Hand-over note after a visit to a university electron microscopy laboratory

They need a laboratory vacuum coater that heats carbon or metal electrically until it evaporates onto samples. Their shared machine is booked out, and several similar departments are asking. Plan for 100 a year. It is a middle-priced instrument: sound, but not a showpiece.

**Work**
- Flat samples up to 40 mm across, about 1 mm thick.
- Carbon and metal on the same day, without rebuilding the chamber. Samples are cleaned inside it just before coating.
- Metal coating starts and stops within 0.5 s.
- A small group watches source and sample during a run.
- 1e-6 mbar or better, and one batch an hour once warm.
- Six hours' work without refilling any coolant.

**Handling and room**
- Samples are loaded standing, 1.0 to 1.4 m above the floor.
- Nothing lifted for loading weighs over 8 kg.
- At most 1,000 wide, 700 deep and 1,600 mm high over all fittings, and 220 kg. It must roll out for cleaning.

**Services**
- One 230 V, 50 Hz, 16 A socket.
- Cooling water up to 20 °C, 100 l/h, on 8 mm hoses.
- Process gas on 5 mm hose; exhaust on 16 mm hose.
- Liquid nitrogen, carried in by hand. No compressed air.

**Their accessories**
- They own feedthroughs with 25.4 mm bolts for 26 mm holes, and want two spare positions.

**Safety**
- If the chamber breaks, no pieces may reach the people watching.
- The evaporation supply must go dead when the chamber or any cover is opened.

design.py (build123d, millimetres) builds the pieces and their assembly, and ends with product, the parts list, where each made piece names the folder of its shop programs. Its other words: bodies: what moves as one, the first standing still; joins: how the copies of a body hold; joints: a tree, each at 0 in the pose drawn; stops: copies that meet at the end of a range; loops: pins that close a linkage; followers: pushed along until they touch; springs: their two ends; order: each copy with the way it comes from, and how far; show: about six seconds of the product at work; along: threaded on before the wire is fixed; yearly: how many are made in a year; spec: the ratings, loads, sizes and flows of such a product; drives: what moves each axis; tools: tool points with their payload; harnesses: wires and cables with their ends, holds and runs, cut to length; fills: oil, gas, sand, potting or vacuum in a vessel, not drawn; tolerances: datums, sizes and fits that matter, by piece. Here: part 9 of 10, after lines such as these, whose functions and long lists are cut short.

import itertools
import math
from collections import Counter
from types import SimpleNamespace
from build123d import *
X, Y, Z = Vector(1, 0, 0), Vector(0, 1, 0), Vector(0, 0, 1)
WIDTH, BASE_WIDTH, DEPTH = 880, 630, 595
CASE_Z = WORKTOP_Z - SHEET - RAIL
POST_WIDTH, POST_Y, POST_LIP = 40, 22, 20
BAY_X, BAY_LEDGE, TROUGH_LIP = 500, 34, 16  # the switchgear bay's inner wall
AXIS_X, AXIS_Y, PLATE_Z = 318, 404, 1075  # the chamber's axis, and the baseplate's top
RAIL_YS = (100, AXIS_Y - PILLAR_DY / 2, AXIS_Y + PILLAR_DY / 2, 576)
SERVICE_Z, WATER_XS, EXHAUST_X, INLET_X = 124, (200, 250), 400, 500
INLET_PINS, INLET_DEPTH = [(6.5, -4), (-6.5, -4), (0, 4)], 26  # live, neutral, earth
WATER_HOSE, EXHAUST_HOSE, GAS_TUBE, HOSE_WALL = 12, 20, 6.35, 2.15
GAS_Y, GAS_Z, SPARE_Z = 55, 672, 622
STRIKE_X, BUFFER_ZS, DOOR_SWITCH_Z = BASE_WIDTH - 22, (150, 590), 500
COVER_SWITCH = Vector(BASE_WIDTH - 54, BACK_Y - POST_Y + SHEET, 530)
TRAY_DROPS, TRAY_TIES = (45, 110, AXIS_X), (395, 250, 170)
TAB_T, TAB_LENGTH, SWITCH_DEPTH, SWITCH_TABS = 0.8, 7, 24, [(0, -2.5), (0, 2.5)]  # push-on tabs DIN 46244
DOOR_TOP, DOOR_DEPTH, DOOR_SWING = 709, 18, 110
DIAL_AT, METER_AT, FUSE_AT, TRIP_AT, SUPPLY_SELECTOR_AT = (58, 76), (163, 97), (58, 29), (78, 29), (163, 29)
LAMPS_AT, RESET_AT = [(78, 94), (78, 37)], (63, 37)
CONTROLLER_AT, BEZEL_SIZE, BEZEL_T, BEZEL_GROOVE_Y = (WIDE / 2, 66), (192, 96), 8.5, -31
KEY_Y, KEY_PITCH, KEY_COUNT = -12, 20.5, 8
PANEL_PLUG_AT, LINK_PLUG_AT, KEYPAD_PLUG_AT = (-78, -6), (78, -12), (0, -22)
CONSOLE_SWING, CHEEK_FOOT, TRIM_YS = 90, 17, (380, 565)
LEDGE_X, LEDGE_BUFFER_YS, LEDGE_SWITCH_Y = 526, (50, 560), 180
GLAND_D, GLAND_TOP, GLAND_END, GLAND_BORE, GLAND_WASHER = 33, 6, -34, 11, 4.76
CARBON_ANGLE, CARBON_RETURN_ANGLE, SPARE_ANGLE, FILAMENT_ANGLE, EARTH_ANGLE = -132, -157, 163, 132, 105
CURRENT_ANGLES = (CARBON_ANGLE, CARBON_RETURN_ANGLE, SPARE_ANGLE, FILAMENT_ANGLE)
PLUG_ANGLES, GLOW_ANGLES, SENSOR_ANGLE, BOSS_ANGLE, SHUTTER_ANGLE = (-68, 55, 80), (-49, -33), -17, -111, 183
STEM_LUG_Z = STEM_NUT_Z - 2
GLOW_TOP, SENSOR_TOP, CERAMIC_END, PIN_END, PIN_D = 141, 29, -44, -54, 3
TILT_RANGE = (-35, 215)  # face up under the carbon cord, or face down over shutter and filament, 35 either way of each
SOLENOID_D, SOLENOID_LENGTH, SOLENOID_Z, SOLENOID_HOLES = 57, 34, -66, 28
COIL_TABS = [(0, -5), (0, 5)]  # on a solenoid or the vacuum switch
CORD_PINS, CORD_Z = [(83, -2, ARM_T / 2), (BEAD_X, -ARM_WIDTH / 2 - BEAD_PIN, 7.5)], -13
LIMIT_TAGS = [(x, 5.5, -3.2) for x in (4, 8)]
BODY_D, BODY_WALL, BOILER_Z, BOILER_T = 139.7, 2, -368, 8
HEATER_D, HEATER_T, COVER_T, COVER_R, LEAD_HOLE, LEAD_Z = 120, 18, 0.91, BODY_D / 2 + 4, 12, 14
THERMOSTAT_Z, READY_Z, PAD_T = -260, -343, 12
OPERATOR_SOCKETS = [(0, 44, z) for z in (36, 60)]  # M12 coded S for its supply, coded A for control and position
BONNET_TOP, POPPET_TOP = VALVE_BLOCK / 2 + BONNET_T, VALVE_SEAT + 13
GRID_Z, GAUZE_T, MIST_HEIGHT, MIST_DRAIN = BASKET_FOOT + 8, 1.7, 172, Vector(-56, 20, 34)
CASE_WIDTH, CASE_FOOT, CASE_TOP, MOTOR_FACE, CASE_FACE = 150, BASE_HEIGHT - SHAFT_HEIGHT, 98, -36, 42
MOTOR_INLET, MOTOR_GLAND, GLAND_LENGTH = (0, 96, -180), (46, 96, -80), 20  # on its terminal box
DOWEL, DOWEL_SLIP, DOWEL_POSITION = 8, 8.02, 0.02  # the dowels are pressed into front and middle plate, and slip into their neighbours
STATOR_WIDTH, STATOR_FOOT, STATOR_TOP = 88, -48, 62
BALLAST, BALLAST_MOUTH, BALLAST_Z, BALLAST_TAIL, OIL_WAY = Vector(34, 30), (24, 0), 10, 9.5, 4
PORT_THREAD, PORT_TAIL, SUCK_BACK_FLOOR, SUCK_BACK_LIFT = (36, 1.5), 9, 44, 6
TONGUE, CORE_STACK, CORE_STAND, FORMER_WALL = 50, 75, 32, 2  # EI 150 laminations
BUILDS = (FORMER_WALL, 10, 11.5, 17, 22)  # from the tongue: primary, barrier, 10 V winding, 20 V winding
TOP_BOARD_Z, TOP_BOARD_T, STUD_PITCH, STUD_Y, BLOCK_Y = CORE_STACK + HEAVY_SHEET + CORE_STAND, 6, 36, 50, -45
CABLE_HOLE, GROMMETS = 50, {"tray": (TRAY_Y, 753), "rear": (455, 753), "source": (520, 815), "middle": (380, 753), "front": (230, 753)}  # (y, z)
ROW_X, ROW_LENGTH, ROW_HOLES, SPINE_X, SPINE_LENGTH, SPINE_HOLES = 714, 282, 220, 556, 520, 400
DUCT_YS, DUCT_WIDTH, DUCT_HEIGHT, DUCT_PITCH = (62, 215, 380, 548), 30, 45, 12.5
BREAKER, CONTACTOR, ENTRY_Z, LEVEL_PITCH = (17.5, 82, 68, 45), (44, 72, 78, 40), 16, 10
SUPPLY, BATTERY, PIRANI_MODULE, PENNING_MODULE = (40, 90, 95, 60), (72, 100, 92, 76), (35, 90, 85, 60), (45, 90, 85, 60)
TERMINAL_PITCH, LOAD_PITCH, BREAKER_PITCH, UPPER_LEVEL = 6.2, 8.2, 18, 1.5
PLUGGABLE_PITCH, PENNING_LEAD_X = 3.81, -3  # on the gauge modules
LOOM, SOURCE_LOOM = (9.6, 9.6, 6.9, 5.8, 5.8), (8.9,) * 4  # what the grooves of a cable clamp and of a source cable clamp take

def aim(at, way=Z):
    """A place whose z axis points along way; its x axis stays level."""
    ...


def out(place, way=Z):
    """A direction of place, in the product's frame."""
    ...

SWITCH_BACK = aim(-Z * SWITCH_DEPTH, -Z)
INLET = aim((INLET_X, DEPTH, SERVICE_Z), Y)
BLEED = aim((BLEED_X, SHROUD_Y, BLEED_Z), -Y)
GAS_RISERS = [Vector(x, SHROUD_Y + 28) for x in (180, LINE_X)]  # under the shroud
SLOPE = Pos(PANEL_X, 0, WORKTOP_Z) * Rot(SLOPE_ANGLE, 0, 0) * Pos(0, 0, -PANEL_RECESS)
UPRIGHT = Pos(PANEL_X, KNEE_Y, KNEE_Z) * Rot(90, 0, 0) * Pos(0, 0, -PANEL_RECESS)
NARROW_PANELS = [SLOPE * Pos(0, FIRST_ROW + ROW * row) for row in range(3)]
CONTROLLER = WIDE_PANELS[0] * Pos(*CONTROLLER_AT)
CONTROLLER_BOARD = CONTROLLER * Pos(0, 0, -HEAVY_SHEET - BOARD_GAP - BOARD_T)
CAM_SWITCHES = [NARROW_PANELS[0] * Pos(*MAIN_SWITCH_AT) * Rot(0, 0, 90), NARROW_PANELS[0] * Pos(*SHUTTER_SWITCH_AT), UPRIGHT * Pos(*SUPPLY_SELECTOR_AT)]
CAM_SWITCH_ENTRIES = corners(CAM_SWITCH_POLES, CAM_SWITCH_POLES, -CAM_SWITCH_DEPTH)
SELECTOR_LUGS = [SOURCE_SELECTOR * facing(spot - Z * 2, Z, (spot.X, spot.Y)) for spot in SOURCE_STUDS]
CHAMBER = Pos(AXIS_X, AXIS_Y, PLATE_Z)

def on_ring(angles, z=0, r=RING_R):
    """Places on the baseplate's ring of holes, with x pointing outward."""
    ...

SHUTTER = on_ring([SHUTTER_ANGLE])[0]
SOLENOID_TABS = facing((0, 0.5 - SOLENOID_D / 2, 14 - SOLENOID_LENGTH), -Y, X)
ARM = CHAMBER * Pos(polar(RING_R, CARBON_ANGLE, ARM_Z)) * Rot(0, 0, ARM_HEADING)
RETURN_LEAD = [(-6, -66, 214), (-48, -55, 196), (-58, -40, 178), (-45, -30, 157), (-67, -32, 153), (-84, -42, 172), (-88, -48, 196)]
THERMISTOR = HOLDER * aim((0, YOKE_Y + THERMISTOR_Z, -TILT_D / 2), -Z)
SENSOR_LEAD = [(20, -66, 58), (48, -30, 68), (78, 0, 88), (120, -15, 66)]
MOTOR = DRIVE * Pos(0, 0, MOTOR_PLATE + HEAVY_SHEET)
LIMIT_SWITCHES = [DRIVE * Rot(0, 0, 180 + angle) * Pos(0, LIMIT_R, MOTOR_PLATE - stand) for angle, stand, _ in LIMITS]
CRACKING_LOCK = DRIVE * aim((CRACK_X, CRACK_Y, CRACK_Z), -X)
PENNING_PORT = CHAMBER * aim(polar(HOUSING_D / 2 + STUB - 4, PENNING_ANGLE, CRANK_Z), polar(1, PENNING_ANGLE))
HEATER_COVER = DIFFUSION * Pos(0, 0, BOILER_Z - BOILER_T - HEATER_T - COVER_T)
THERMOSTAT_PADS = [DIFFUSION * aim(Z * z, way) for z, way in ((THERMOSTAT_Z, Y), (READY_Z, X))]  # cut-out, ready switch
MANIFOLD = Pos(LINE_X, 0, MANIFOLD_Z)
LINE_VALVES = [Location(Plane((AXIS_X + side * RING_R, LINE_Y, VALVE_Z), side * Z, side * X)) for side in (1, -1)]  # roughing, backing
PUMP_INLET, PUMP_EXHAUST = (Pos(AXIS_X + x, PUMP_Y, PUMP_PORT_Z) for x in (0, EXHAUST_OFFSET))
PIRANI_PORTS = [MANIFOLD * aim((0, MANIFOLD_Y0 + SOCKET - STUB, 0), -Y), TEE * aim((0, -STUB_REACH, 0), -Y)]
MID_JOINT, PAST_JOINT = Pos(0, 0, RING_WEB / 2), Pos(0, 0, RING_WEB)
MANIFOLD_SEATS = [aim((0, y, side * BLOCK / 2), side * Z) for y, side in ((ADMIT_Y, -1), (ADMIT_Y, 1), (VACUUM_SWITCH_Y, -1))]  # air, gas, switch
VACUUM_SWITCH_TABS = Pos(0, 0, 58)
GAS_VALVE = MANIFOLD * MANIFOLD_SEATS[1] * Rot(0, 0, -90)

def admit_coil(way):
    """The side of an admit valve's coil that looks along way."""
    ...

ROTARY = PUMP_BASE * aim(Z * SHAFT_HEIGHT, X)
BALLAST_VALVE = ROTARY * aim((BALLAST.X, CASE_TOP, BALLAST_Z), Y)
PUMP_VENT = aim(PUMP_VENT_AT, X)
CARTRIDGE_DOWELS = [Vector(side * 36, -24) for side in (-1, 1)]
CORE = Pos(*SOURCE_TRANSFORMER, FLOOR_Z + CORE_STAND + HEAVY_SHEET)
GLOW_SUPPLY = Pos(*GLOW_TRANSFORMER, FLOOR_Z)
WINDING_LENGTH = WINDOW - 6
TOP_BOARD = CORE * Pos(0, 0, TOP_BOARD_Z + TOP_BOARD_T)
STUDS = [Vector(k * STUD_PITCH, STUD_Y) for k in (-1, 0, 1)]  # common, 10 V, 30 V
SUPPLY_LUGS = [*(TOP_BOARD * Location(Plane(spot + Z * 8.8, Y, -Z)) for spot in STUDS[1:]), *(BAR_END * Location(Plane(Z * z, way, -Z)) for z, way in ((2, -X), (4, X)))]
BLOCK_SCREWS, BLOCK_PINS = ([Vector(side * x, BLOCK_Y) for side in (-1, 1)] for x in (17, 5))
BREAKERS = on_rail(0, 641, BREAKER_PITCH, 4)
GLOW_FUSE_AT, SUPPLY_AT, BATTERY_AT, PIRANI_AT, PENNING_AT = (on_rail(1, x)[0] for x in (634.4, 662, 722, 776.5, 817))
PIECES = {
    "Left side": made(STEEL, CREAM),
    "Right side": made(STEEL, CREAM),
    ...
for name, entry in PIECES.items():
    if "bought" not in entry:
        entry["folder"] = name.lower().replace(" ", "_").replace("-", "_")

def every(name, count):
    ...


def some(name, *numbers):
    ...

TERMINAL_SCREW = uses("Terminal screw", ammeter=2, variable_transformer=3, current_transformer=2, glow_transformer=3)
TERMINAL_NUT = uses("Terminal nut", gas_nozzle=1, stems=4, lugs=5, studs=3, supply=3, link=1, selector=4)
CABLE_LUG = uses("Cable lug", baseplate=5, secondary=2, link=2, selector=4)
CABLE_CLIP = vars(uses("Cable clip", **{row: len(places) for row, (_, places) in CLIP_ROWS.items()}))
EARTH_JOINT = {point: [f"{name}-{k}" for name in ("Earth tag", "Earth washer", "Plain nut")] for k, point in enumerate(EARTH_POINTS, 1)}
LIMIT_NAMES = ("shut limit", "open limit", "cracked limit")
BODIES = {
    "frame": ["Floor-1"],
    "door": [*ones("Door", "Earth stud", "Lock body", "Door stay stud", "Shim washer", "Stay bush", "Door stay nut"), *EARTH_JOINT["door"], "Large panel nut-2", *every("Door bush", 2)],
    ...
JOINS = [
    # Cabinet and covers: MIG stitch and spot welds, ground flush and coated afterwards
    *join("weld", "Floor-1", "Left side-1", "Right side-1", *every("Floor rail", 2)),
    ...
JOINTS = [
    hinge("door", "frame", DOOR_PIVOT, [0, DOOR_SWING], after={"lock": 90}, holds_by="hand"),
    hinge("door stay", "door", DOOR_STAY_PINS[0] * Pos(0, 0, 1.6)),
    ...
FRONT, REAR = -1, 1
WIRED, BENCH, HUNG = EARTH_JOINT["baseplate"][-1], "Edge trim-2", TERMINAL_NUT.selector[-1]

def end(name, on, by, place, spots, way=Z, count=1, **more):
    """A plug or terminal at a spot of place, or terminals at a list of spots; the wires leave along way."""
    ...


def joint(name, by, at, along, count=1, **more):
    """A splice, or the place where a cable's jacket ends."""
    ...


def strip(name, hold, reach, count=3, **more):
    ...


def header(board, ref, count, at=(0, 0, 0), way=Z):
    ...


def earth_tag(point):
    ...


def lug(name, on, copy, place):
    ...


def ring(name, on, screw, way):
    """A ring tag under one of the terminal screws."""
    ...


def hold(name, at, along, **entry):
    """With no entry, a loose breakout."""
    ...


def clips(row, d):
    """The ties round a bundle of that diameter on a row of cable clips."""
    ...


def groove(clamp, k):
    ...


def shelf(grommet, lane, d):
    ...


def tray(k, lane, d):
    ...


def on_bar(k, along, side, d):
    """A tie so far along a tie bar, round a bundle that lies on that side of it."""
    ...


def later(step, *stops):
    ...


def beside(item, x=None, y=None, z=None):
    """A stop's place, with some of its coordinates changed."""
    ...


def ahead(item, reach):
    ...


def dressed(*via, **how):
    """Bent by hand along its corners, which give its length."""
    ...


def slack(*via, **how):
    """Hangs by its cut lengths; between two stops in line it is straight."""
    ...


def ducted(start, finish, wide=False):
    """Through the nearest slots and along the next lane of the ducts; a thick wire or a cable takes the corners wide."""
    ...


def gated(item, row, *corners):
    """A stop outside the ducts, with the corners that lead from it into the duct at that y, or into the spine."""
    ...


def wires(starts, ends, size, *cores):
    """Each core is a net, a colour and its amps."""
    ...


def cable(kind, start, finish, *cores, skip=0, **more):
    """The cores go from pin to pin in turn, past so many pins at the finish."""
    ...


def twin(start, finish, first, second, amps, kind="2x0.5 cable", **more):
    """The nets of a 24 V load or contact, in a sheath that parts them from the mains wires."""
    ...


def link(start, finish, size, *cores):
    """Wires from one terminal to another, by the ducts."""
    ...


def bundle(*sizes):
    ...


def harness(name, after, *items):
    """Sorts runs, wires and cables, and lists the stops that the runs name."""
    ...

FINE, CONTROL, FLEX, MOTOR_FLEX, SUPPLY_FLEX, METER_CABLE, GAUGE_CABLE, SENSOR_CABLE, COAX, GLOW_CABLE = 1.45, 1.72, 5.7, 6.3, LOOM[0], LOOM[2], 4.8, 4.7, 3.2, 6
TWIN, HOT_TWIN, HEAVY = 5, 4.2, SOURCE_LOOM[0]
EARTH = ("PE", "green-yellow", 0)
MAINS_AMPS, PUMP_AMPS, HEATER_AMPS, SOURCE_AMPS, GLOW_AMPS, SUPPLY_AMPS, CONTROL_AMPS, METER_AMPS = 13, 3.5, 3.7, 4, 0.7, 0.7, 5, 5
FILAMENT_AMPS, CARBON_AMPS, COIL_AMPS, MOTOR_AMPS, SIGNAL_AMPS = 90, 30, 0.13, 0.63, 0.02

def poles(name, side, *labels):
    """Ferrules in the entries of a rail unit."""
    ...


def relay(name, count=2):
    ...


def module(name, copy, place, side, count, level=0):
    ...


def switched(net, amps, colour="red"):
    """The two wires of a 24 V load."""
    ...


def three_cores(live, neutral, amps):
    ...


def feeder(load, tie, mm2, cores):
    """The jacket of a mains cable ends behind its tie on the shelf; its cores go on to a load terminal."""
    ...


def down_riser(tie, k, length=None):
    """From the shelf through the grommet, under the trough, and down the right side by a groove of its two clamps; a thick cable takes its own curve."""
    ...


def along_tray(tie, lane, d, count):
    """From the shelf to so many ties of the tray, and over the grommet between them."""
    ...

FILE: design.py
def panel_mains():
    pump, heater = three_cores("PUMP_L", "PUMP_N", PUMP_AMPS)[:2], three_cores("HEATER_L", "HEATER_N", HEATER_AMPS)[:2]
    stud = earth_tag("trough")
    gated(stud, None, beside(stud, z=755), beside(stud, x=SPINE_X, z=755))
    lines = [
        *((f"Q{k}", REAR, "L", f"K{k}", FRONT, "L", (f"Q{k}_L", "brown", amps)) for k, amps in enumerate((PUMP_AMPS, HEATER_AMPS, SOURCE_AMPS), 1)),
        *((f"N{k + 1}", FRONT, "N", f"K{k}", FRONT, "N", ("N1", "blue", amps)) for k, amps in enumerate((PUMP_AMPS, HEATER_AMPS), 1)),
        *((f"K{k}", REAR, label, load, FRONT, label, core) for k, load, cores in ((1, "pump", pump), (2, "heater", heater)) for label, core in zip("LN", cores)),
        *((a, FRONT, label, b, FRONT, label, (net, colour, 0.1)) for a, b in (("pump", "backing"), ("backing", "roughing")) for label, (net, colour, _) in zip("LN", pump)),  # twin ferrules
        ("Q4", REAR, "L", "supply", FRONT, "L", ("Q4_L", "brown", SUPPLY_AMPS)),
        ("N1", REAR, "N", "supply", FRONT, "N", ("N1", "blue", SUPPLY_AMPS)),
        ("N3", REAR, "N", "source", FRONT, "N", ("N1", "blue", SOURCE_AMPS)),
        ("N4", REAR, "N", "glow", FRONT, "N", ("N1", "blue", GLOW_AMPS)),
        ("fuse", FRONT, "L", "glow", FRONT, "L", ("GLOW_L", "brown", GLOW_AMPS)),
        ("heater", FRONT, "PE", "supply", FRONT, "PE", EARTH),
    ]
    return harness(
        "Panel mains", WIRED,
        *(item for line in lines for item in link(poles(*line[:3]), poles(*line[3:6]), "1.5 mm2", line[6])),
        *link(poles("E1", REAR, "PE"), poles("pump", FRONT, "PE"), "2.5 mm2", EARTH),
        *link(poles("mains", FRONT, "PE"), stud, "4 mm2", EARTH),
    )


def panel_control():
    switch = end("console switch", "Console switch-1", "spade 4.8", Pos(LEDGE_X, LEDGE_SWITCH_Y, CASE_Z) * SWITCH_BACK, SWITCH_TABS)
    clip, = clips("console_switch", TWIN)
    safe, gauge_supply = relay("console switch"), (("+24V_LINK", "brown", 0.2), ("GND", "white", 0.2))
    coils = [(relay(name), poles(f"K{k}", REAR, "A1", "A2"), name.upper().replace(" ", "_")) for k, name in enumerate(("rotary pump", "pump heater", "source supply"), 1)]
    gauges = [
        (relay("Pirani", 4), module("Pirani supply", "Pirani module-1", PIRANI_AT, REAR, 4), ("PIRANI_1", "PIRANI_2")),
        (relay("Penning", 3), module("Penning supply", "Penning module-1", PENNING_AT, REAR, 3), ("PENNING",)),
    ]
    return harness(
        "Panel control", WIRED,
        *link(poles("supply", REAR, "+", "-"), poles("battery", REAR, "+", "-"), "1 mm2", *switched("+24V_SUPPLY", CONTROL_AMPS)),
        *link(poles("battery", REAR, "out+", "out-"), relay("supply"), "1 mm2", *switched("+24V_IN", CONTROL_AMPS)),
        *(ducted(board, unit, wide=True) for board, unit, _ in coils + gauges),
        *(twin(board, coil, net, "GND", COIL_AMPS) for board, coil, net in coils),
        ducted(safe, gated(clip, None, beside(clip, z=762), beside(clip, x=SPINE_X + 6, z=762)), wide=True),
        dressed(clip, beside(clip, z=820), ahead(switch, 40), switch),
        twin(safe, switch, "DOOR", "SAFE", COIL_AMPS),
        *(cable(f"{len(nets) + 2}x0.25 screened cable", board, unit, *gauge_supply, *((net, colour, SIGNAL_AMPS) for net, colour in zip(nets, ("green", "yellow"))))
          for board, unit, nets in gauges),
    )


def mains_supply():
    """The earth core is the longest at the inlet, and lets go last."""
    tie, cores = shelf("rear", 1, SUPPLY_FLEX), three_cores("L", "N", MAINS_AMPS)
    jacket, in_bay = feeder("mains", tie, 2.5, cores)
    upper, lower = clips("mains", SUPPLY_FLEX)
    tail = joint("inlet jacket", "strip", (565, lower.at.Y, SERVICE_Z), X, 3)
    *lines, ground = [(*pin, -INLET_DEPTH) for pin in INLET_PINS]
    inlet, earth = end("inlet", "Mains inlet-1", "spade 6.3", INLET, lines, -Z), end("inlet earth", "Mains inlet-1", "spade 6.3", INLET, ground, -Z)
    return harness(
        "Mains supply", WIRED, *in_bay,
        slack(*down_riser(tie, 0, 320), 95, upper, 138, lower, 146, beside(lower, z=SERVICE_Z), tail),
        slack(tail, 100, inlet), slack(tail, 130, (510, 520, 150), earth),
        cable("3x2.5 cable", jacket, tail, *cores, d=SUPPLY_FLEX),
        *wires(tail.pins, inlet.pins + earth.pins, "2.5 mm2", *cores),
    )


def pump_motor():
    """The pump rocks on its mounts, and is unplugged before it slides out."""
    tie, cores, motor = shelf("tray", 3, MOTOR_FLEX), three_cores("PUMP_L", "PUMP_N", PUMP_AMPS), ROTARY * Pos(0, 0, MOTOR_FACE)
    jacket, in_bay = feeder("pump", tie, 1, cores)
    upper, middle, lower = clips("motor", MOTOR_FLEX)
    plug = end("motor", "Pump motor-1", "C13", motor, MOTOR_INLET, -Z, 3, row=Y)
    gland = end("motor gland", "Pump motor-1", "lead", motor * Pos(X * GLAND_LENGTH), MOTOR_GLAND, X, 3, row=X)
    valve = end("vent valve", "Pump vent valve-1", "lead", ROTARY * PUMP_VENT * admit_coil(-Y), (0, 0, TAB_LENGTH), count=3, row=Y)
    first, second, third = (tray(k, 3, MOTOR_FLEX) for k in range(3))
    return [
        harness(
            "Pump motor", WIRED, *in_bay,
            slack(tie, 135, first, 146, beside(first, x=AXIS_X, z=first.at.Z + 4), second, third),
            slack(third, 212, beside(tie, x=TRAY_DROPS[1], z=728), beside(tie, x=TRAY_DROPS[0] - 5, z=705), upper, middle, lower, 160, plug),
            cable("3x1 cable", jacket, plug, *cores),
        ),
        harness(
            "Pump vent valve", "Pump vent valve-1", dressed(gland, beside(gland, y=valve.at.Y), ahead(valve, 30), valve),
            cable("3x0.75 cable", gland, valve, *three_cores("PUMP_L", "PUMP_N", 0.03)),
        ),
    ]


def line_valve(k, name, grommet, lanes):
    """An operator's supply and its control cable, each with an angled plug."""
    operator, net = LINE_VALVES[k - 1] * Pos(0, 9, BONNET_TOP), name.upper()
    supply, control = (
        end(f"{name} {job}", f"Valve solenoid-{k}", by, operator, spot, Y, count, row=X, exit=Z, keyed="coding S or A, and cables that reach only their own valve")
        for job, by, spot, count in zip(("supply", "control"), ("M12 power 3", "M12 4"), OPERATOR_SOCKETS, (3, 4))
    )

    def way(lane, plug, x):
        tie = shelf(grommet, lane, FLEX)
        over = ahead(plug, 22) + Z * 55
        if grommet == "tray":
            return [*along_tray(tie, lane, FLEX, 3), beside(tie, x=x, z=727), beside(tie, x=x, z=680), over, plug]
        return [tie, beside(tie, x=x), beside(tie, x=x, z=690), over, plug]

    first, second = (way(lane, plug, x) for (lane, x), plug in zip(lanes, (supply, control)))
    mains = three_cores("PUMP_L", "PUMP_N", 0.04)
    signals = [(signal, colour, SIGNAL_AMPS) for signal, colour in (("+24V", "brown"), (f"{net}_VALVE", "white"), ("GND", "blue"), (f"{net}_OPEN", "black"))]  # IEC 60947-5-2
    jacket, in_bay = feeder(name, first[0], 0.75, mains)
    tail, output, reply = strip("bay jacket", second[0], 12, 4), relay(f"{name} valve"), relay(f"{name} open")
    return [
        harness(f"{name.capitalize()} valve supply", WIRED, *in_bay, dressed(*first), cable("3x0.75 cable", jacket, supply, *mains)),
        harness(
            f"{name.capitalize()} valve control", WIRED, ducted(output, tail), ducted(reply, tail), dressed(tail, *second),
            *wires([reply.pins[0], *output.pins, reply.pins[1]], tail.pins, "0.5 mm2", *signals), cable("4x0.5 cable", tail, control, *signals),
        ),
    ]

def valve_drive():
    """The drive is wired on the bench and meets its loom in a plug pair. The cracked limit lies in series with the open one, and the lock's contact bridges it."""
    d = bundle(*[TWIN] * 4)
    tie, loom_clip, (_, seat, drive_clip) = shelf("front", 0, d), clips("drive", d)[0], clips("drive", bundle(*[CONTROL] * 8))
    loom_plug, drive_plug = (
        end("plug", CABLE_CLIP["drive"][1], "Mini-Fit 2x4", Location(), seat.at + Y * 2, way, 8, row=Z, mates=f"{other}.plug")
        for way, other in ((X, "Valve drive"), (-X, "Valve drive loom"))
    )
    terminals = [relay(name) for name in ("valve motor", "cracking lock", "valve shut", "valve open")]
    cores = [
        ("MOTOR_A", "brown", MOTOR_AMPS), ("MOTOR_B", "blue", MOTOR_AMPS), *switched("CRACKING_LOCK", 0.3, "yellow"),
        ("+24V", "red", MOTOR_AMPS), ("MAY_SHUT", "white", MOTOR_AMPS), ("+24V", "red", MOTOR_AMPS), ("MAY_OPEN", "grey", MOTOR_AMPS),
    ]
    past_open = ("NOT_OPEN", "violet", MOTOR_AMPS)
    motor = end("motor", "Valve motor-1", "lead", MOTOR, (85, -15.5, 18), -Y, 2, row=X)
    lock = end("lock", "Cracking solenoid-1", "lead", CRACKING_LOCK, (13, 0, -20), X, 4, row=Y)
    shut, opened, cracked = (end(name, f"Limit switch-{k}", "solder", place, LIMIT_TAGS, Y) for k, (name, place) in enumerate(zip(LIMIT_NAMES, LIMIT_SWITCHES), 1))
    clip, = clips("gearbox", bundle(CONTROL, CONTROL))
    first, second = (joint(name, "splice", beside(clip, x=320, z=z), Z) for name, z in (("may-open splice", 762), ("not-open splice", 784)))
    fork = hold("fork", beside(clip, x=320, z=802), Z)
    later("@valve housing", drive_plug, drive_clip)
    return [
        harness(
            "Valve drive loom", WIRED, *(ducted(terminal, tie, wide=True) for terminal in terminals),
            dressed(tie, beside(tie, x=BAY_X - 10), ahead(loom_clip, 12), loom_clip, loom_plug),
            *(twin(terminal, loom_plug, first[0], second[0], first[2], skip=2 * k) for k, (terminal, first, second) in enumerate(zip(terminals, cores[::2], cores[1::2]))),
        ),
        harness(
            "Valve drive", CABLE_CLIP["gearbox"][0],
            dressed(drive_plug, drive_clip, beside(first, z=drive_clip.at.Z), first, second, fork),
            *(dressed(fork, ahead(fork, 10), beside(item, z=fork.at.Z + 10), *([ahead(item, 12)] * (item is cracked)), item) for item in (motor, lock, shut, cracked)),
            dressed(fork, clip, beside(clip, z=914), beside(opened, z=914), opened),
            *wires(drive_plug.pins, [*motor.pins, *lock.pins[:2], *shut.pins, opened.pins[0], *first.pins], "0.5 mm2", *cores),
            *wires(first.pins * 2, [cracked.pins[0], lock.pins[2]], "0.5 mm2", cores[-1], cores[-1]),
            *wires(second.pins * 3, [opened.pins[1], cracked.pins[1], lock.pins[3]], "0.5 mm2", *[past_open] * 3),
        ),
    ]


def manifold_valves():
    tie = shelf("middle", 0, bundle(*[CONTROL] * 4, TWIN))
    lower, upper = clips("manifold", bundle(CONTROL, CONTROL, TWIN))
    first, second = clips("shutter", TWIN)
    near, far = (on_bar(1, along, -Z, TWIN) for along in (120, 200))
    air = end("air valve", "Air admit valve-1", "spade 6.3", MANIFOLD * MANIFOLD_SEATS[0] * admit_coil(X), COIL_TABS)
    gas = end("gas valve", "Gas admit valve-1", "spade 6.3", GAS_VALVE * admit_coil(Y), COIL_TABS)
    shutter = end("shutter", "Shutter solenoid-1", "spade 4.8", SHUTTER * Pos(0, 0, SOLENOID_Z) * SOLENOID_TABS, COIL_TABS)
    valves, drive = [(relay(item.name), item, colour) for item, colour in ((air, "yellow"), (gas, "orange"))], relay("shutter")
    return harness(
        "Manifold valves and shutter", WIRED, *(ducted(terminal, tie) for terminal, _, _ in valves), ducted(drive, tie, wide=True),
        dressed(tie, beside(tie, x=BAY_X - 16), ahead(air, 34) - Z * 15, ahead(air, 34), air),
        dressed(tie, beside(tie, x=BAY_X - 22), beside(lower, z=780), lower, upper),
        dressed(upper, beside(upper, z=gas.at.Z), gas),
        dressed(upper, beside(upper, z=first.at.Z - 3), beside(first, x=BAY_X - 22), first, second, beside(near, y=second.at.Y), near, far,
                ahead(far, 25), beside(far, x=182, y=485), beside(shutter, x=186, y=485), shutter),
        *(wire for terminal, item, colour in valves for wire in wires(terminal.pins, item.pins, "0.5 mm2", *switched(item.name.upper().replace(" ", "_"), 0.25, colour))),
        twin(drive, shutter, "SHUTTER", "GND", 0.9),
    )


THERMOSTAT_TABS = [(x, 0, BODY_D / 2 + PAD_T + 14) for x in (-4.5, 4.5)]


def pump_switches():
    """The ready switch sits on the boiler, so its cable is PTFE and its ties ETFE."""
    tie = shelf("rear", 0, bundle(TWIN, HOT_TWIN))
    ties = [on_bar(2, along, X, HOT_TWIN) for along in (50, 150, 250)]
    vacuum = end("vacuum switch", "Vacuum switch-1", "spade 6.3", MANIFOLD * MANIFOLD_SEATS[2] * VACUUM_SWITCH_TABS, COIL_TABS)
    ready = end("ready switch", "Ready switch-1", "spade 6.3", THERMOSTAT_PADS[1], THERMOSTAT_TABS)
    interlock, reply = relay("vacuum switch"), relay("pump ready")
    return harness(
        "Vacuum and ready switches", WIRED, *(ducted(terminal, tie, wide=True) for terminal in (interlock, reply)),
        dressed(tie, beside(tie, x=445), beside(tie, x=441, z=705), ahead(vacuum, 58), vacuum),
        dressed(tie, beside(tie, x=445), (430, 468, 690), (420, 472, 635), *ties, ahead(ties[-1], 25), ahead(ready, 48) + Z * 35 + Y * 15, ahead(ready, 48), ready),
        twin(interlock, vacuum, "+24V", "VACUUM", COIL_AMPS),
        twin(reply, ready, "+24V", "PUMP_READY", SIGNAL_AMPS, "2x0.5 PTFE cable"),
    )


def pump_heater():
    """PTFE wires in a glass braid, with ties of ETFE. The heater's own leads are threaded through its cover, and then get a receptacle for the cut-out and a crimp."""
    d, cover = 5.2, "white braid"
    tie, (live, neutral, _) = shelf("rear", 3, d), three_cores("HEATER_L", "HEATER_N", HEATER_AMPS)
    terminal, stud, fork = poles("heater", REAR, "L", "N", "PE"), earth_tag("stack"), hold("fork", (420, 505, 675), Z)
    ties = [on_bar(2, along, Y, 4.4) for along in (70, 180)]
    cold, hot = (end(f"cut-out {k}", "Pump thermostat-1", "spade 6.3", THERMOSTAT_PADS[0], spot) for k, spot in enumerate(THERMOSTAT_TABS, 1))
    leads = end("heater", "Pump heater-1", "lead", HEATER_COVER, (0, HEATER_D / 2, LEAD_Z), Y, 2, row=X)
    crimp, pair = joint("heater crimp", "splice", beside(ties[1], z=405), Z), hold("pair", beside(leads, y=hot.at.Y + 30, z=335), Z)
    for item in (terminal, stud, cold, hot, crimp):
        item.entry["fitted_in_place"] = True
    return harness(
        "Pump heater", WIRED, ducted(terminal, tie),
        dressed(tie, beside(tie, x=BAY_X - 30), ahead(fork, 30), fork, cover=cover),
        dressed(fork, ahead(fork, -25), ahead(stud, 20), stud),
        dressed(fork, ahead(fork, -35), *ties, cover=cover),
        dressed(ties[1], ahead(ties[1], 20), ahead(cold, 45) + X * 25, ahead(cold, 35), cold),
        dressed(ties[1], crimp, ahead(crimp, -25), ahead(pair, 20), pair),
        dressed(hot, ahead(hot, 30), ahead(pair, 20), pair),
        dressed(pair, beside(pair, z=leads.at.Z), leads),
        *wires(terminal.pins, cold.pins + crimp.pins + stud.pins, "1.5 mm2 PTFE", live, neutral, EARTH),
        *wires(hot.pins + crimp.pins, leads.pins, "1.5 mm2 PTFE", ("HEATER_CUT_OUT", *live[1:]), neutral),
    )


def interlocks():
    """Door and rear cover switch lie in series: a crimp beside the first joins the two cables' second cores."""
    tie, terminal = shelf("front", 1, TWIN), relay("door switch")
    top, upper, lower, front, rear = clips("door_top", TWIN) + clips("door", TWIN)
    feed, onward = strip("feed jacket", lower, -12, 2), strip("onward jacket", front, -12, 2)
    crimp = joint("crimp", "splice", beside(front, y=130), Y)
    first, second = (end(f"door switch {k}", "Door switch-1", "spade 4.8", aim((STRIKE_X, POST_Y, DOOR_SWITCH_Z), -Y) * SWITCH_BACK, spot) for k, spot in enumerate(SWITCH_TABS, 1))
    cover = end("cover switch", "Door switch-2", "spade 4.8", aim(COVER_SWITCH, Y) * SWITCH_BACK, SWITCH_TABS)
    return harness(
        "Door interlocks", WIRED, ducted(terminal, tie, wide=True),
        dressed(tie, beside(tie, x=BAY_X - 24), beside(top, x=BAY_X - 24, z=702), ahead(top, -30), top, ahead(top, 40), beside(upper, z=700), upper, lower, feed),
        dressed(feed, ahead(feed, -18), ahead(first, 30), first),
        dressed(feed, beside(feed, z=DOOR_SWITCH_Z), crimp, onward),
        dressed(second, ahead(second, 85), ahead(onward, -15), onward),
        dressed(onward, front, rear, ahead(rear, 20), (590, 400, 510), ahead(cover, 55), cover),
        twin(terminal, feed, "VACUUM", "DOOR", COIL_AMPS), twin(onward, cover, "DOOR_LINK", "DOOR", COIL_AMPS),
        *wires([feed.pins[0], *second.pins], [*first.pins, onward.pins[0]], "0.5 mm2", ("VACUUM", "red", COIL_AMPS), ("DOOR_LINK", "red", COIL_AMPS)),
        *wires([feed.pins[1], *crimp.pins], [*crimp.pins, onward.pins[1]], "0.5 mm2", *[("DOOR", "black", COIL_AMPS)] * 2),
    )


def gauge_cables():
    """Each screen is bonded at its module; the Penning head takes 3 kV by an SHV plug, which has a BNC plug's sizes."""
    d = bundle(GAUGE_CABLE, GAUGE_CABLE, COAX)
    trunk = along_tray(shelf("tray", 0, d), 0, d, 1)
    tie, last = trunk[0], trunk[-1]
    sockets = [module(f"Pirani {k} socket", "Pirani module-1", PIRANI_AT, FRONT, 3, level) for k, level in ((1, 0), (2, UPPER_LEVEL))]
    heads = [
        end(f"Pirani {k}", f"Pirani gauge-{k}", "M12 4", port * PAST_JOINT, (0, 0, 90), count=3, row=row, exit=way, keyed="sleeve markers, and each leaves the tray at its own head")
        for k, port, row, way in zip((1, 2), PIRANI_PORTS, (Z, X), (-X, Z))
    ]
    lead = end("Penning lead", "Penning module-1", "lead", PENNING_AT, (PENNING_LEAD_X, -PENNING_MODULE[1] / 2, ENTRY_Z), -Y)
    penning = end("Penning", "Penning gauge-1", "BNC", PENNING_PORT * PAST_JOINT, (0, 0, 98))
    near, far = (tray(k, 0, COAX) for k in (1, 2))
    return harness(
        "Gauges", WIRED, *(ducted(item, tie, wide=True) for item in (*sockets, lead)), dressed(*trunk),
        dressed(last, beside(last, x=355), ahead(heads[0], 22) - X * 86, heads[0]),
        dressed(last, beside(last, x=AXIS_X - 6, z=727), beside(last, x=AXIS_X - 6, z=672), ahead(heads[1], 22) + Z * 55, heads[1]),
        dressed(last, beside(last, x=AXIS_X, y=last.at.Y + 3, z=732), near, far, ahead(far, -25), ahead(penning, 55), penning),
        *(cable("3x0.25 screened cable", socket, head, (f"HEAD_{k}_SUPPLY", "brown", 0.05), (f"HEAD_{k}_SIGNAL", "green", SIGNAL_AMPS), (f"HEAD_{k}_RETURN", "white", 0.05))
          for k, socket, head in zip((1, 2), sockets, heads)),
        cable("5 kV coax cable", lead, penning, d=COAX, amps=0.001),
    )


def holder_sensor():
    """The thermistor's 40 mV/K return through the post and the baseplate; the screen is bonded at the board."""
    tie, terminal, stud = shelf("rear", 2, SENSOR_CABLE), relay("holder sensor"), earth_tag("baseplate")
    clip, = clips("holder", SENSOR_CABLE)
    jacket = joint("jacket", "strip", (466, 365, 965), Z, 2)
    pin = end("sensor pin", "Sensor pin-1", "bullet", on_ring([SENSOR_ANGLE])[0], (0, 0, CERAMIC_END), -Z)
    cores = ("HOLDER", "white", 0.001), ("GND", "brown", 0.001)
    return harness(
        "Holder sensor", WIRED, ducted(terminal, tie, wide=True),
        dressed(tie, beside(tie, x=462), beside(tie, x=462, z=790), clip, ahead(clip, 20), ahead(jacket, -35), jacket),
        dressed(jacket, ahead(jacket, 12), ahead(pin, 40), pin),
        dressed(jacket, ahead(jacket, 40), ahead(stud, 15), stud),
        cable("2x0.25 screened cable", terminal, jacket, *cores),
        *wires(jacket.pins, pin.pins + stud.pins, "0.25 mm2", *cores),
    )


def source_primary():
    tie, cores = shelf("middle", 2, FLEX), three_cores("SOURCE_L", "N1", SOURCE_AMPS)
    jacket, in_bay = feeder("source", tie, 0.75, cores)
    clip, = clips("source", FLEX)
    tail, stud = strip("transformer jacket", clip, -25), earth_tag("core")
    block_end = end("primary", "Primary block-1", "fork M3", TOP_BOARD, [spot + Z * 9 for spot in BLOCK_PINS], -Y, row=Z)
    return harness(
        "Source primary", WIRED, *in_bay, dressed(*down_riser(tie, 3), clip, tail),
        dressed(tail, ahead(tail, -25), ahead(block_end, 40) + X * 70, ahead(block_end, 40), block_end, cover="sleeve"),
        slack(tail, 150, stud),  # the earth core has the most slack
        cable("3x0.75 cable", jacket, tail, *cores),
        *wires(tail.pins, block_end.pins + stud.pins, "0.75 mm2", *cores),
    )


def winding_tails():
    """The windings' own ends, sleeved, and brazed to the studs' heads or soldered to the pins' feet."""
    items = []
    for k, pin in enumerate(BLOCK_PINS):
        tail = end(f"primary {k + 1}", "Primary winding-1", "lead", CORE, (pin.X, -WINDING_LENGTH / 2, CORE_STACK + (BUILDS[0] + BUILDS[1]) / 2), -Y)
        foot = end(f"pin {k + 1}", f"Primary pin-{k + 1}", "solder", TOP_BOARD, pin, -Z)
        items += [dressed(tail, beside(foot, z=tail.at.Z), foot), *wires(tail.pins, foot.pins, "1.5 mm2 PTFE", three_cores("SOURCE_L", "N1", SOURCE_AMPS)[k])]
    for name, stud, shift, net in (("Secondary", 0, 0, "COMMON"), ("Secondary", 1, -3, "10V"), ("Boost", 1, 4, "10V"), ("Boost", 2, 0, "30V")):
        x = STUDS[stud].X + shift
        layer, mm2, amps = (2, 25, FILAMENT_AMPS) if name == "Secondary" else (3, 10, CARBON_AMPS)
        rise = math.sqrt(((BUILDS[layer] + BUILDS[layer + 1]) / 2) ** 2 - max(0, abs(x) - TONGUE / 2) ** 2)
        tail = end(f"{name} {net}", f"{name} winding-1", "lead", CORE, (x, WINDING_LENGTH / 2, CORE_STACK + rise), Y)
        head = end(f"{name} {net} stud", f"Terminal stud-{stud + 1}", "weld", TOP_BOARD, STUDS[stud] + Vector(shift, 0, -TOP_BOARD_T - 5.3), -Z)
        items += [dressed(tail, beside(head, z=tail.at.Z), head), *wires(tail.pins, head.pins, f"{mm2} mm2 PTFE", (net, "orange", amps))]
    return harness("Winding tails", "@terminal board", *items)


def meter_cable():
    """Its terminal earths one side of the current transformer."""
    tie, cores = shelf("middle", 3, METER_CABLE), (("METER", "brown", METER_AMPS), ("METER_RETURN", "blue", METER_AMPS))
    jacket, (wall, board) = strip("bay jacket", tie, 12, 2), clips("meter", METER_CABLE) + clips("top_board", METER_CABLE)
    tail = strip("sensor jacket", board, -20, 2)
    rings = [ring(f"S{k}", "Current transformer-1", screw, -Y) for k, screw in enumerate(TERMINAL_SCREW.current_transformer, 1)]
    return harness(
        "Current transformer", WIRED, *link(poles("meter", FRONT, "L", "PE"), jacket, "1.5 mm2", *cores),
        slack(jacket, *down_riser(tie, 2, 315), wall, 140, board, tail),
        *(dressed(tail, ahead(tail, -15), ahead(item, 30), item) for item in rings),
        cable("2x1.5 cable", jacket, tail, *cores),
        *wires(tail.pins, rings[0].pins + rings[1].pins, "1.5 mm2", *cores),
    )


def glow_supply():
    tie, cores = shelf("middle", 1, FLEX), three_cores("GLOW_L", "N1", GLOW_AMPS)
    jacket, in_bay = feeder("glow", tie, 0.75, cores)
    wall, floor = clips("glow_riser", FLEX), clips("glow_floor", FLEX)
    tail = strip("transformer jacket", floor[-1], -25)
    rings = [ring(f"glow {label}", "Glow transformer-1", screw, -Z) for label, screw in zip(("L", "N", "PE"), TERMINAL_SCREW.glow_transformer)]
    left, rail = (clips(row, bundle(GLOW_CABLE, GLOW_CABLE)) for row in ("glow_wall", "glow_rail"))
    bushings = [end(f"bushing {k}", "Glow transformer-1", "lead", GLOW_SUPPLY, (x, 0, 129)) for k, x in ((1, -25), (2, 25))]
    pins = [end(f"glow pin {k}", f"Glow pin-{k}", "bullet", place, (0, 0, CERAMIC_END), -Z) for k, place in enumerate(on_ring(GLOW_ANGLES), 1)]
    return [
        harness(
            "Glow primary", WIRED, *in_bay, dressed(*down_riser(tie, 4), *wall, beside(wall[-1], z=floor[0].at.Z), *floor, tail),
            *(dressed(tail, ahead(tail, -15), beside(item, x=200, z=90), beside(item, x=item.at.X + 1.5, z=90), item) for item in rings),
            cable("3x0.75 cable", jacket, tail, *cores),
            *wires(tail.pins, [item.pins[0] for item in rings], "0.75 mm2", *cores),
        ),
        harness(
            "Glow leads", WIRED,
            *(slack(item, length, left[0]) for item, length in zip(bushings, (268, 288))),
            slack(*left, 148, *rail),
            *(slack(rail[-1], length, item) for item, length in zip(pins, (122, 146))),
            *(cable("10 kV silicone HV cable", bushing, pin, d=GLOW_CABLE, amps=0.05) for bushing, pin in zip(bushings, pins)),
        ),
    ]


def source_cables():
    """Fine-stranded silicone cables; each has its own groove, and its own loop over the hinges."""
    d, pair = bundle(*[HEAVY] * 4), bundle(HEAVY, HEAVY)
    over, under, trough, upper, lower = ([groove(clamp, k) for k in range(4)] for clamp in every("Source cable clamp", 5))
    inner, outer = (on_bar(0, along, -Y, d) for along in (100, 260))
    right, left = (hold(f"rail {k}", (x, RAIL_YS[2], CASE_Z - d / 2), X, tie="Top rail-3") for k, x in ((1, 385), (2, 335)))
    bar, (wall,) = on_bar(1, 220, Z, pair), clips("returns", pair)
    ten, thirty, *returns = map(lug, ("10 V", "30 V", "earth return", "carbon return"), some("Terminal stud", 2, 3, 4, 4), CABLE_LUG.secondary + CABLE_LUG.link, SUPPLY_LUGS)
    hosts, places = [*every("Leadthrough stem", 4), "Earth electrode-1"], on_ring(CURRENT_ANGLES, STEM_LUG_Z) + on_ring([EARTH_ANGLE], GLAND_END - 2)
    carbon, back, _, filament, earth = map(lug, ("carbon", "carbon back", "spare", "filament", "earth electrode"), hosts, CABLE_LUG.baseplate, places)
    selector = [lug(f"selector {name}", "Source switch-1", copy, place) for name, copy, place in zip(("30 V", "filament", "10 V", "carbon"), CABLE_LUG.selector, SELECTOR_LUGS)]
    later(HUNG, *over, *selector)
    grommet = Vector(BAY_X, *GROMMETS["source"])
    risers = [
        [foot, ahead(foot, 35 + 15 * k), ahead(lower[k], -75 + 15 * k), lower[k], upper[k], beside(upper[k], z=trough[k].at.Z), trough[k]]
        for k, foot in enumerate((thirty, ten, *returns[::-1]))
    ]
    crossings = [(2, 0, 1125), (3, 2, 1120), (0, 3, 1120)]  # stud, groove, and the height at which the cable leaves the cheek
    behind, level = ahead(selector[1], 40), right.at.Z
    return harness(
        "Source cables", TERMINAL_NUT.lugs[-1],
        *(dressed(*risers[k], beside(trough[k], x=462), beside(trough[k], x=462, z=grommet.Z - 6), grommet + Vector(25, 10 * k - 5, -6), inner) for k in (0, 1)),
        *(dressed(*risers[k], beside(trough[k], x=470), beside(wall, x=475, z=760), wall) for k in (2, 3)),
        dressed(wall, ahead(wall, 40), ahead(right, 45), right),
        dressed(inner, grommet + Vector(25, 0, 6), grommet + Vector(-45, 0, 6), ahead(right, 45), right),
        dressed(inner, outer),
        *(dressed(outer, ahead(outer, 20), beside(under[k], z=outer.at.Z), under[k]) for k in range(4)),
        *(slack(under[k], 305, ahead(under[k], 120) - X * 75, over[k]) for k in range(4)),
        *(dressed(over[k], beside(over[k], z=z), ahead(selector[stud], 42), selector[stud]) for stud, k, z in crossings),
        dressed(over[1], beside(over[1], z=1165), (over[1].at.X, behind.Y, behind.Z), behind, selector[1]),
        dressed(right, left),
        dressed(left, ahead(left, -30), (272, 553, level), (260, 553, 950), ahead(earth, 40), earth),
        dressed(left, ahead(left, -70), beside(filament, z=level), filament),
        dressed(left, ahead(left, -75), (236, 499, level), (218, 476, 930), ahead(bar, 30), bar),
        *(dressed(bar, ahead(bar, -reach), ahead(item, 45), item) for item, reach in ((back, 30), (carbon, 70))),
        *wires(
            [item.pins[0] for item in (thirty, selector[1], ten, selector[3], earth, back)], [item.pins[0] for item in (selector[0], filament, selector[2], carbon, *returns)], "25 mm2 silicone",
            ("30V", "red", CARBON_AMPS), ("FILAMENT", "red", FILAMENT_AMPS), ("10V", "red", FILAMENT_AMPS), ("CARBON", "red", FILAMENT_AMPS),
            ("COMMON", "black", FILAMENT_AMPS), ("COMMON", "black", FILAMENT_AMPS),
        ),
    )


def hinge_loop(k, length, **how):
    """The stops under and over the hinges, and the loop between them."""
    under, over = (groove(clamp, k) for clamp in some("Cable clamp", 1, 2))
    later(HUNG, over)
    return under, over, slack(under, length, ahead(under, 110) - X * 65, over, **how)


def cam_switch(name, k, *entries):
    spots = [CAM_SWITCH_ENTRIES[entry] for entry in entries]
    return end(name, f"Cam switch-{k}", "ferrule", CAM_SWITCHES[k - 1] * Rot(0, 0, 45 * (k == 2)), spots if len(spots) > 1 else spots[0], -Z)


def main_switch_loom():
    d, cover = LOOM[0], "braid"
    under, over, loop = hinge_loop(0, 265, cover=cover)
    bay, cheek, frame = (clips(row, d) for row in ("main_bay", "main_cheek", "main_frame"))
    switch = cam_switch("main switch", 1, 0, 1, 2, 3)
    feed = end("busbar", "Breaker busbar-1", "ferrule", BREAKERS[0], (BREAKER_PITCH / 2, -BREAKER[1] / 2 - 4.5, ENTRY_Z), -Y)
    starts = [poles("mains", FRONT, "L"), feed, poles("mains", FRONT, "N"), poles("N1", FRONT, "N")]
    gated(bay[0], DUCT_YS[0], beside(bay[0], y=DUCT_YS[0]))
    later(HUNG, *cheek, *frame, switch)
    return harness(
        "Main switch loom", WIRED, *(ducted(start, bay[0], wide=True) for start in starts),
        dressed(*bay, beside(under, z=bay[0].at.Z), under, cover=cover), loop,
        dressed(over, ahead(over, 55), *cheek, ahead(frame[0], 62), *frame, cover=cover),
        dressed(frame[-1], ahead(frame[-1], -25), ahead(switch, 38) + out(SLOPE, Y * 35), ahead(switch, 38), switch),
        *wires([start.pins[0] for start in starts], switch.pins, "2.5 mm2", *((net, colour, MAINS_AMPS) for net, colour in (("L", "brown"), ("L1", "black"), ("N", "blue"), ("N1", "blue")))),
    )

def power_panel():
    """Fuse, variable transformer, trip and supply selector are linked on the bench; a loom joins them and the ammeter to the bay."""
    d, cover = LOOM[1], "braid"
    under, over, loop = hinge_loop(1, 265, cover=cover)
    bay, (cheek,), (frame,), (last,) = clips("power_bay", d), clips("power_cheek", d), clips("power_frame", 8), clips("selector", 4.4)
    (fuse_in, fuse_out), (trip_out, trip_in) = (
        [end(f"{name} {k}", copy, "solder", UPRIGHT, (x, y - r, -depth), -Y) for k, depth in enumerate(depths, 1)]
        for name, copy, (x, y), r, depths in (("fuse", "Fuse holder-1", FUSE_AT, 5.25, (19, 25)), ("trip", "Trip button-1", TRIP_AT, 2.75, (17, 23)))
    )
    neutral, brush, live = (ring(f"variac {name}", "Variable transformer-1", screw, -Y) for name, screw in zip(("N", "brush", "L"), TERMINAL_SCREW.variable_transformer))
    meter = [ring(f"ammeter {k}", "Ammeter-1", screw, -Z) for k, screw in enumerate(TERMINAL_SCREW.ammeter, 1)]
    common, outputs, stud = cam_switch("selector common", 3, 0), cam_switch("selector outputs", 3, 1, 3), earth_tag("cheek")
    starts = [poles(*entry) for entry in (("K3", REAR, "L"), ("N2", REAR, "N"), ("source", FRONT, "L"), ("fuse", REAR, "L"), ("meter", REAR, "L", "PE"), ("E2", REAR, "PE"))]
    gated(bay[0], DUCT_YS[1], beside(bay[0], y=DUCT_YS[1], z=742))
    later(HUNG, cheek, frame, last, fuse_in, neutral, outputs, stud, *meter)
    return [
        harness(
            "Power panel links", BENCH,
            dressed(fuse_out, ahead(fuse_out, 16), ahead(live, 45), live),
            dressed(brush, ahead(brush, 35), beside(trip_in, y=445, z=1114), beside(trip_in, z=1118), trip_in),
            dressed(trip_out, beside(trip_out, z=1122), (655, 465, 1122), ahead(common, 22), common),
            *wires(fuse_out.pins + brush.pins + trip_out.pins, live.pins + trip_in.pins + common.pins, "1 mm2", *((net, "brown", SOURCE_AMPS) for net in ("VARIAC_IN", "VARIAC_OUT", "TRIPPED"))),
        ),
        harness(
            "Power loom", WIRED, *(ducted(start, bay[0]) for start in starts),
            dressed(*bay, beside(under, z=bay[0].at.Z), under, cover=cover), loop,
            dressed(over, cheek, cover=cover),
            dressed(cheek, ahead(cheek, 25), ahead(stud, 20), stud),
            dressed(cheek, ahead(cheek, 35), ahead(frame, 70), frame, cover=cover),
            *(dressed(frame, ahead(frame, -15), beside(item, x=735, y=item.at.Y + 2, z=1172), beside(item, y=item.at.Y + 2, z=z), item) for item, z in zip(meter, (1176, 1184))),
            dressed(frame, ahead(frame, -15), ahead(outputs, 30) + X * 28, ahead(outputs, 30), outputs),
            dressed(frame, ahead(frame, -12), ahead(last, 22), last),
            dressed(last, ahead(last, -25), beside(fuse_in, x=615, y=432, z=1104), beside(fuse_in, z=1110), fuse_in),
            dressed(last, ahead(last, -25), beside(neutral, x=600, y=460, z=1100), ahead(neutral, 35), neutral),
            *wires([start.pins[0] for start in starts], fuse_in.pins + neutral.pins + outputs.pins, "1 mm2",
                   ("K3_L", "brown", SOURCE_AMPS), ("N1", "blue", SOURCE_AMPS), ("SOURCE_L", "black", SOURCE_AMPS), ("GLOW_FUSE", "grey", GLOW_AMPS)),
            *wires(starts[4].pins, meter[0].pins + meter[1].pins, "1.5 mm2", ("METER", "white", METER_AMPS), ("METER_RETURN", "violet", METER_AMPS)),
            *wires(starts[5].pins, stud.pins, "2.5 mm2", EARTH),
        ),
    ]


def controller():
    """In the link each bus line is twisted with a ground, and the screen is bonded at the relay board."""
    under, over, loop = hinge_loop(4, 265)
    bay, console, ties = relay("controller", 10), header("Controller board-1", "J1", 10), clips("link", LOOM[4])
    nets = ("+24V_LINK", "GND", "SDA", "GND", "SCL", "GND", "PIRANI_1", "PIRANI_2", "PENNING", "HOLDER")
    colours = ("white", "brown", "green", "yellow", "grey", "pink", "blue", "red", "black", "violet")  # DIN 47100
    later(HUNG, console, *ties)
    plug, (tie,) = header("Controller board-1", "J5", 8), clips("switches", bundle(*[FINE] * 8))
    switch = cam_switch("shutter switch", 2, 0, 1)
    reset, *lamps = (
        end(name, copy, by, NARROW_PANELS[0], [(x, y + side * half, -depth) for side in (-1, 1)], -Z)
        for name, copy, by, (x, y), half, depth in (("reset", "Reset button-1", "solder", RESET_AT, 1.5, 20), *((f"lamp {k}", f"Panel lamp-{k}", "lead", LAMPS_AT[k - 1], 0.8, 16) for k in (2, 1)))
    )
    keypad, socket = end("keypad", "Keypad-1", "lead", CONTROLLER, (0, KEY_Y, BEZEL_T), -Z, row=X), header("Controller board-1", "J4", 9)
    under_plug = (CONTROLLER_BOARD * Pos(*PANEL_PLUG_AT, -34)).position
    return [
        harness(
            "Controller link", WIRED, slack(bay, 240, under), loop,
            dressed(over, beside(over, z=1060), (848, 395, 1052), ahead(ties[0], 35), *ties), slack(ties[-1], 210, (845, 120, 912), console),
            cable("5x2x0.14 screened twisted pair cable", bay, console, *((net, colour, 0.3 if k < 2 else SIGNAL_AMPS) for k, (net, colour) in enumerate(zip(nets, colours)))),
        ),
        harness(
            "Switch panel", BENCH, dressed(plug, under_plug, under_plug - X * 18, ahead(tie, 10), tie),
            *(dressed(tie, ahead(tie, -12), ahead(item, reach), item) for item, reach in ((reset, 24), (lamps[0], 16), (lamps[1], 16))),
            dressed(tie, ahead(tie, -12), ahead(switch, 28) + X * 35, ahead(switch, 28), switch),
            *wires(plug.pins, [pin for item in (switch, reset, *lamps) for pin in item.pins], "0.25 mm2", *((net, colour, SIGNAL_AMPS) for net, colour in (
                ("SHUTTER", "white"), ("GND", "black"), ("RESTART", "yellow"), ("GND", "black"), ("+24V_LINK", "red"), ("SINK_1", "grey"), ("+24V_LINK", "red"), ("SINK_2", "violet")))),
        ),
        harness("Keypad tail", "@controller board", slack(keypad, 21, socket), cable("FFC 9-way 1.0 pitch", keypad, socket)),
    ]


def earth_strap(cover, frame, length, *points, after=None):
    """Long enough to be taken off its stud once the cover is drawn back."""
    first, last = earth_tag(frame), earth_tag(cover)
    return harness(f"{cover.capitalize()} earth strap", after or EARTH_JOINT[frame][-1], slack(first, length, *points, last), *wires(first.pins, last.pins, "4 mm2 flex", EARTH))


def chamber_leads():
    """The carbon source's return lead, and the lead of the holder's thermistor."""
    pin = end("cord pin", "Cord pin-2", "screw", ARM, Vector(CORD_PINS[1]) + Z * 8)
    collar = end("collar", "Post collar-2", "screw", on_ring([CARBON_RETURN_ANGLE])[0], (-8, 0, 200), -X)
    thermistor = end("thermistor", "Holder thermistor-1", "lead", THERMISTOR, (0, 0, 7))
    cap = end("pin cap", "Pin cap-3", "weld", on_ring([SENSOR_ANGLE])[0], (0, 0, SENSOR_TOP + 6))
    heavy, fine = ([CHAMBER.position + Vector(spot) for spot in spots] for spots in (RETURN_LEAD, SENSOR_LEAD))
    return [
        harness("Carbon return lead", "Post nut-1", dressed(pin, ahead(pin, 15), *heavy, collar), *wires(pin.pins, collar.pins, "4 mm2 PTFE", ("COMMON", "black", CARBON_AMPS))),
        harness("Thermistor lead", "Post nut-1", slack(thermistor, 225, *fine, cap), *wires(thermistor.pins, cap.pins, "AWG30 PTFE", ("HOLDER", "white", 0.001))),
    ]


def tubes():
    """Process gas, with slack to lift the shroud, and the mist filter's oil return."""
    nozzle = end("nozzle", "Gas nozzle-1", "fitting", Pos(BASE_WIDTH, GAS_Y, GAS_Z), (-28, 0, 0), -X)
    inlet, outlet = (end(name, "Bleed valve-1", "fitting", BLEED, (25 * side, 0, -28), X * side) for name, side in (("bleed inlet", -1), ("bleed outlet", 1)))
    valve = end("gas valve", "Gas admit valve-1", "fitting", GAS_VALVE, (26, 0, 15), X)
    wall, rail = (clips(row, GAS_TUBE) for row in ("gas_wall", "gas_rail"))
    ballast = end("ballast valve", "Ballast valve-1", "fitting", BALLAST_VALVE, (0, 18, BALLAST_TAIL), Y)
    drain = end("filter drain", "Mist filter-1", "fitting", PUMP_EXHAUST * PAST_JOINT, MIST_DRAIN, -X)
    laid, kind = EARTH_JOINT["shroud rail"][-1], f"nylon hose {GAS_TUBE}x4.8"
    return [
        harness(
            "Gas feed", laid, slack(nozzle, 148, *wall, 146, *rail, 315, (195, 140, 890), *(GAS_RISERS[0] + Z * z for z in (920, 965)), inlet), cable(kind, nozzle, inlet, d=GAS_TUBE),
        ),
        harness("Gas admission", laid, slack(outlet, 315, *(GAS_RISERS[1] + Z * z for z in (965, 920)), valve), cable(kind, outlet, valve, d=GAS_TUBE)),
        harness("Oil return", "KF25 clamp-11", slack(ballast, 125, drain), cable("PU hose 6x4", ballast, drain, d=6)),
    ]


# Supplies and what they feed
# 230 V 16 A from the inlet: mains terminal, two-pole main switch, busbar of four 6 A breakers (Q) and neutral bridge (N).
#   Q1, contactor K1: rotary pump, 450 W, its vent valve and both line valves' operators, so that all three drop with it.
#   Q2, K2: thermal cut-out and pump heater, 850 W. Q4: the 24 V supply.
#   Q3, K3: fuse, variable transformer, 4 A trip in its brush lead, supply switch, and then the source transformer, or a
#   fuse of 0.8 A and the glow transformer.
# 10 V 90 A or 30 V 30 A from the source transformer: source selector, leadthrough, filament or carbon cord, and back by the earth
#   electrode or the return leadthrough to the link bar, whose current transformer feeds the ammeter.
# 3 kV from the glow transformer, whose leakage field is the ballast and limits an arc to 50 mA: the two shielded leadthroughs.
# 24 V 5 A from the rail supply, backed by the battery: relay board, controller and gauge modules. Twelve relays work the line valves, valve
#   motor, cracking lock, shutter solenoid, air and gas valves and contactor coils; the limit switches end the motor's travel. Four inputs
#   read the three valves and the pump's ready switch. The vacuum, door, rear cover and console switches lie in series with the coil of K3.
#   The board's fuse of 5 A guards wires of 0.5 mm2; the finer ones of the link, gauges and switch panel have a fuse of 1.1 A.
# Earth: inlet, both rails with their terminals (E), the welded cabinet, and from studs on that a strap to each cover. The console, the stack,
#   the pump motor, the operators and the transformers are earthed by a core of the cable that feeds them.
HARNESSES = [
    mains_supply(), panel_mains(), panel_control(), main_switch_loom(), *power_panel(), *controller(),
    *pump_motor(), pump_heater(), pump_switches(), interlocks(), manifold_valves(), *valve_drive(), gauge_cables(), holder_sensor(),
    *line_valve(1, "roughing", "front", ((2, 470), (3, 464))),
    *line_valve(2, "backing", "tray", ((1, TRAY_DROPS[1] - 2), (2, TRAY_DROPS[1] - 9))),
    source_primary(), winding_tails(), meter_cable(), source_cables(), *glow_supply(), *chamber_leads(), *tubes(),
    earth_strap("door", "door frame", 310, (90, 90, 690)),
    earth_strap("rear cover", "rear frame", 280, (465, 570, 560)),
    earth_strap("services", "floor", 210, (445, 530, 160)),
    earth_strap("worktop", "worktop rail", 200, (400, 245, 975), (470, 285, 975)),
    earth_strap("shroud", "shroud rail", 220, (350, 235, 1030)),
    earth_strap("power panel", "console", 300, (645, 500, 1220), after=BENCH),
]


def spring(copy, start, end, place, length):
    return {"copy": copy, "from": [start, place.position], "to": [end, place.position + out(place) * length]}


def mate(copy, standard, face):
    return [copy, standard, face.position, out(face)]


def dowelled(wall, z=0, inward=Z):
    """The drawing's limits for a pair of dowel holes, from the joint face at z and the bore whose wall lies so far under the shaft's axis."""
    face, within = Z * z, Z * z + 3 * inward
    return {
        "general": "ISO 2768-mK",
        "datums": [face + Y * (STATOR_FOOT + 5), within - Y * wall, within + CARTRIDGE_DOWELS[0] + Y * DOWEL / 2],
        "features": [{"at": within + spot, "size": "H7", "position": DOWEL_POSITION} for spot in CARTRIDGE_DOWELS],
    }


IN_JAR = CHAMBER.position + Z * 280

product = {
    "name": "Thermal evaporation vacuum coater",
    "yearly": 100,
    "pieces": PIECES,
    "bodies": BODIES,
    "joins": JOINS,
    "joints": JOINTS,
    "stops": [
        {"joint": "door", "at": 0, "between": ["Door-1", "Door buffer-1"]},
        {"joint": "door", "at": DOOR_SWING, "between": ["Door stay-1", "Stay bush-2"]},
        {"joint": "console", "at": 0, "between": ["Left console cheek-1", "Console buffer-1"]},
        {"joint": "console", "at": CONSOLE_SWING, "between": ["Stay-1", "Stay pin-2"]},
        *({"joint": "holder tilt", "at": end, "between": ["Holder yoke-1", "Tilt stop pin-1"]} for end in TILT_RANGE),
        *({"joint": "suck-back valve", "at": end, "between": ["Suck-back disc-1", seat]} for end, seat in ((0, "Pump housing-1"), (SUCK_BACK_LIFT, "Port boss-1"))),
    ],
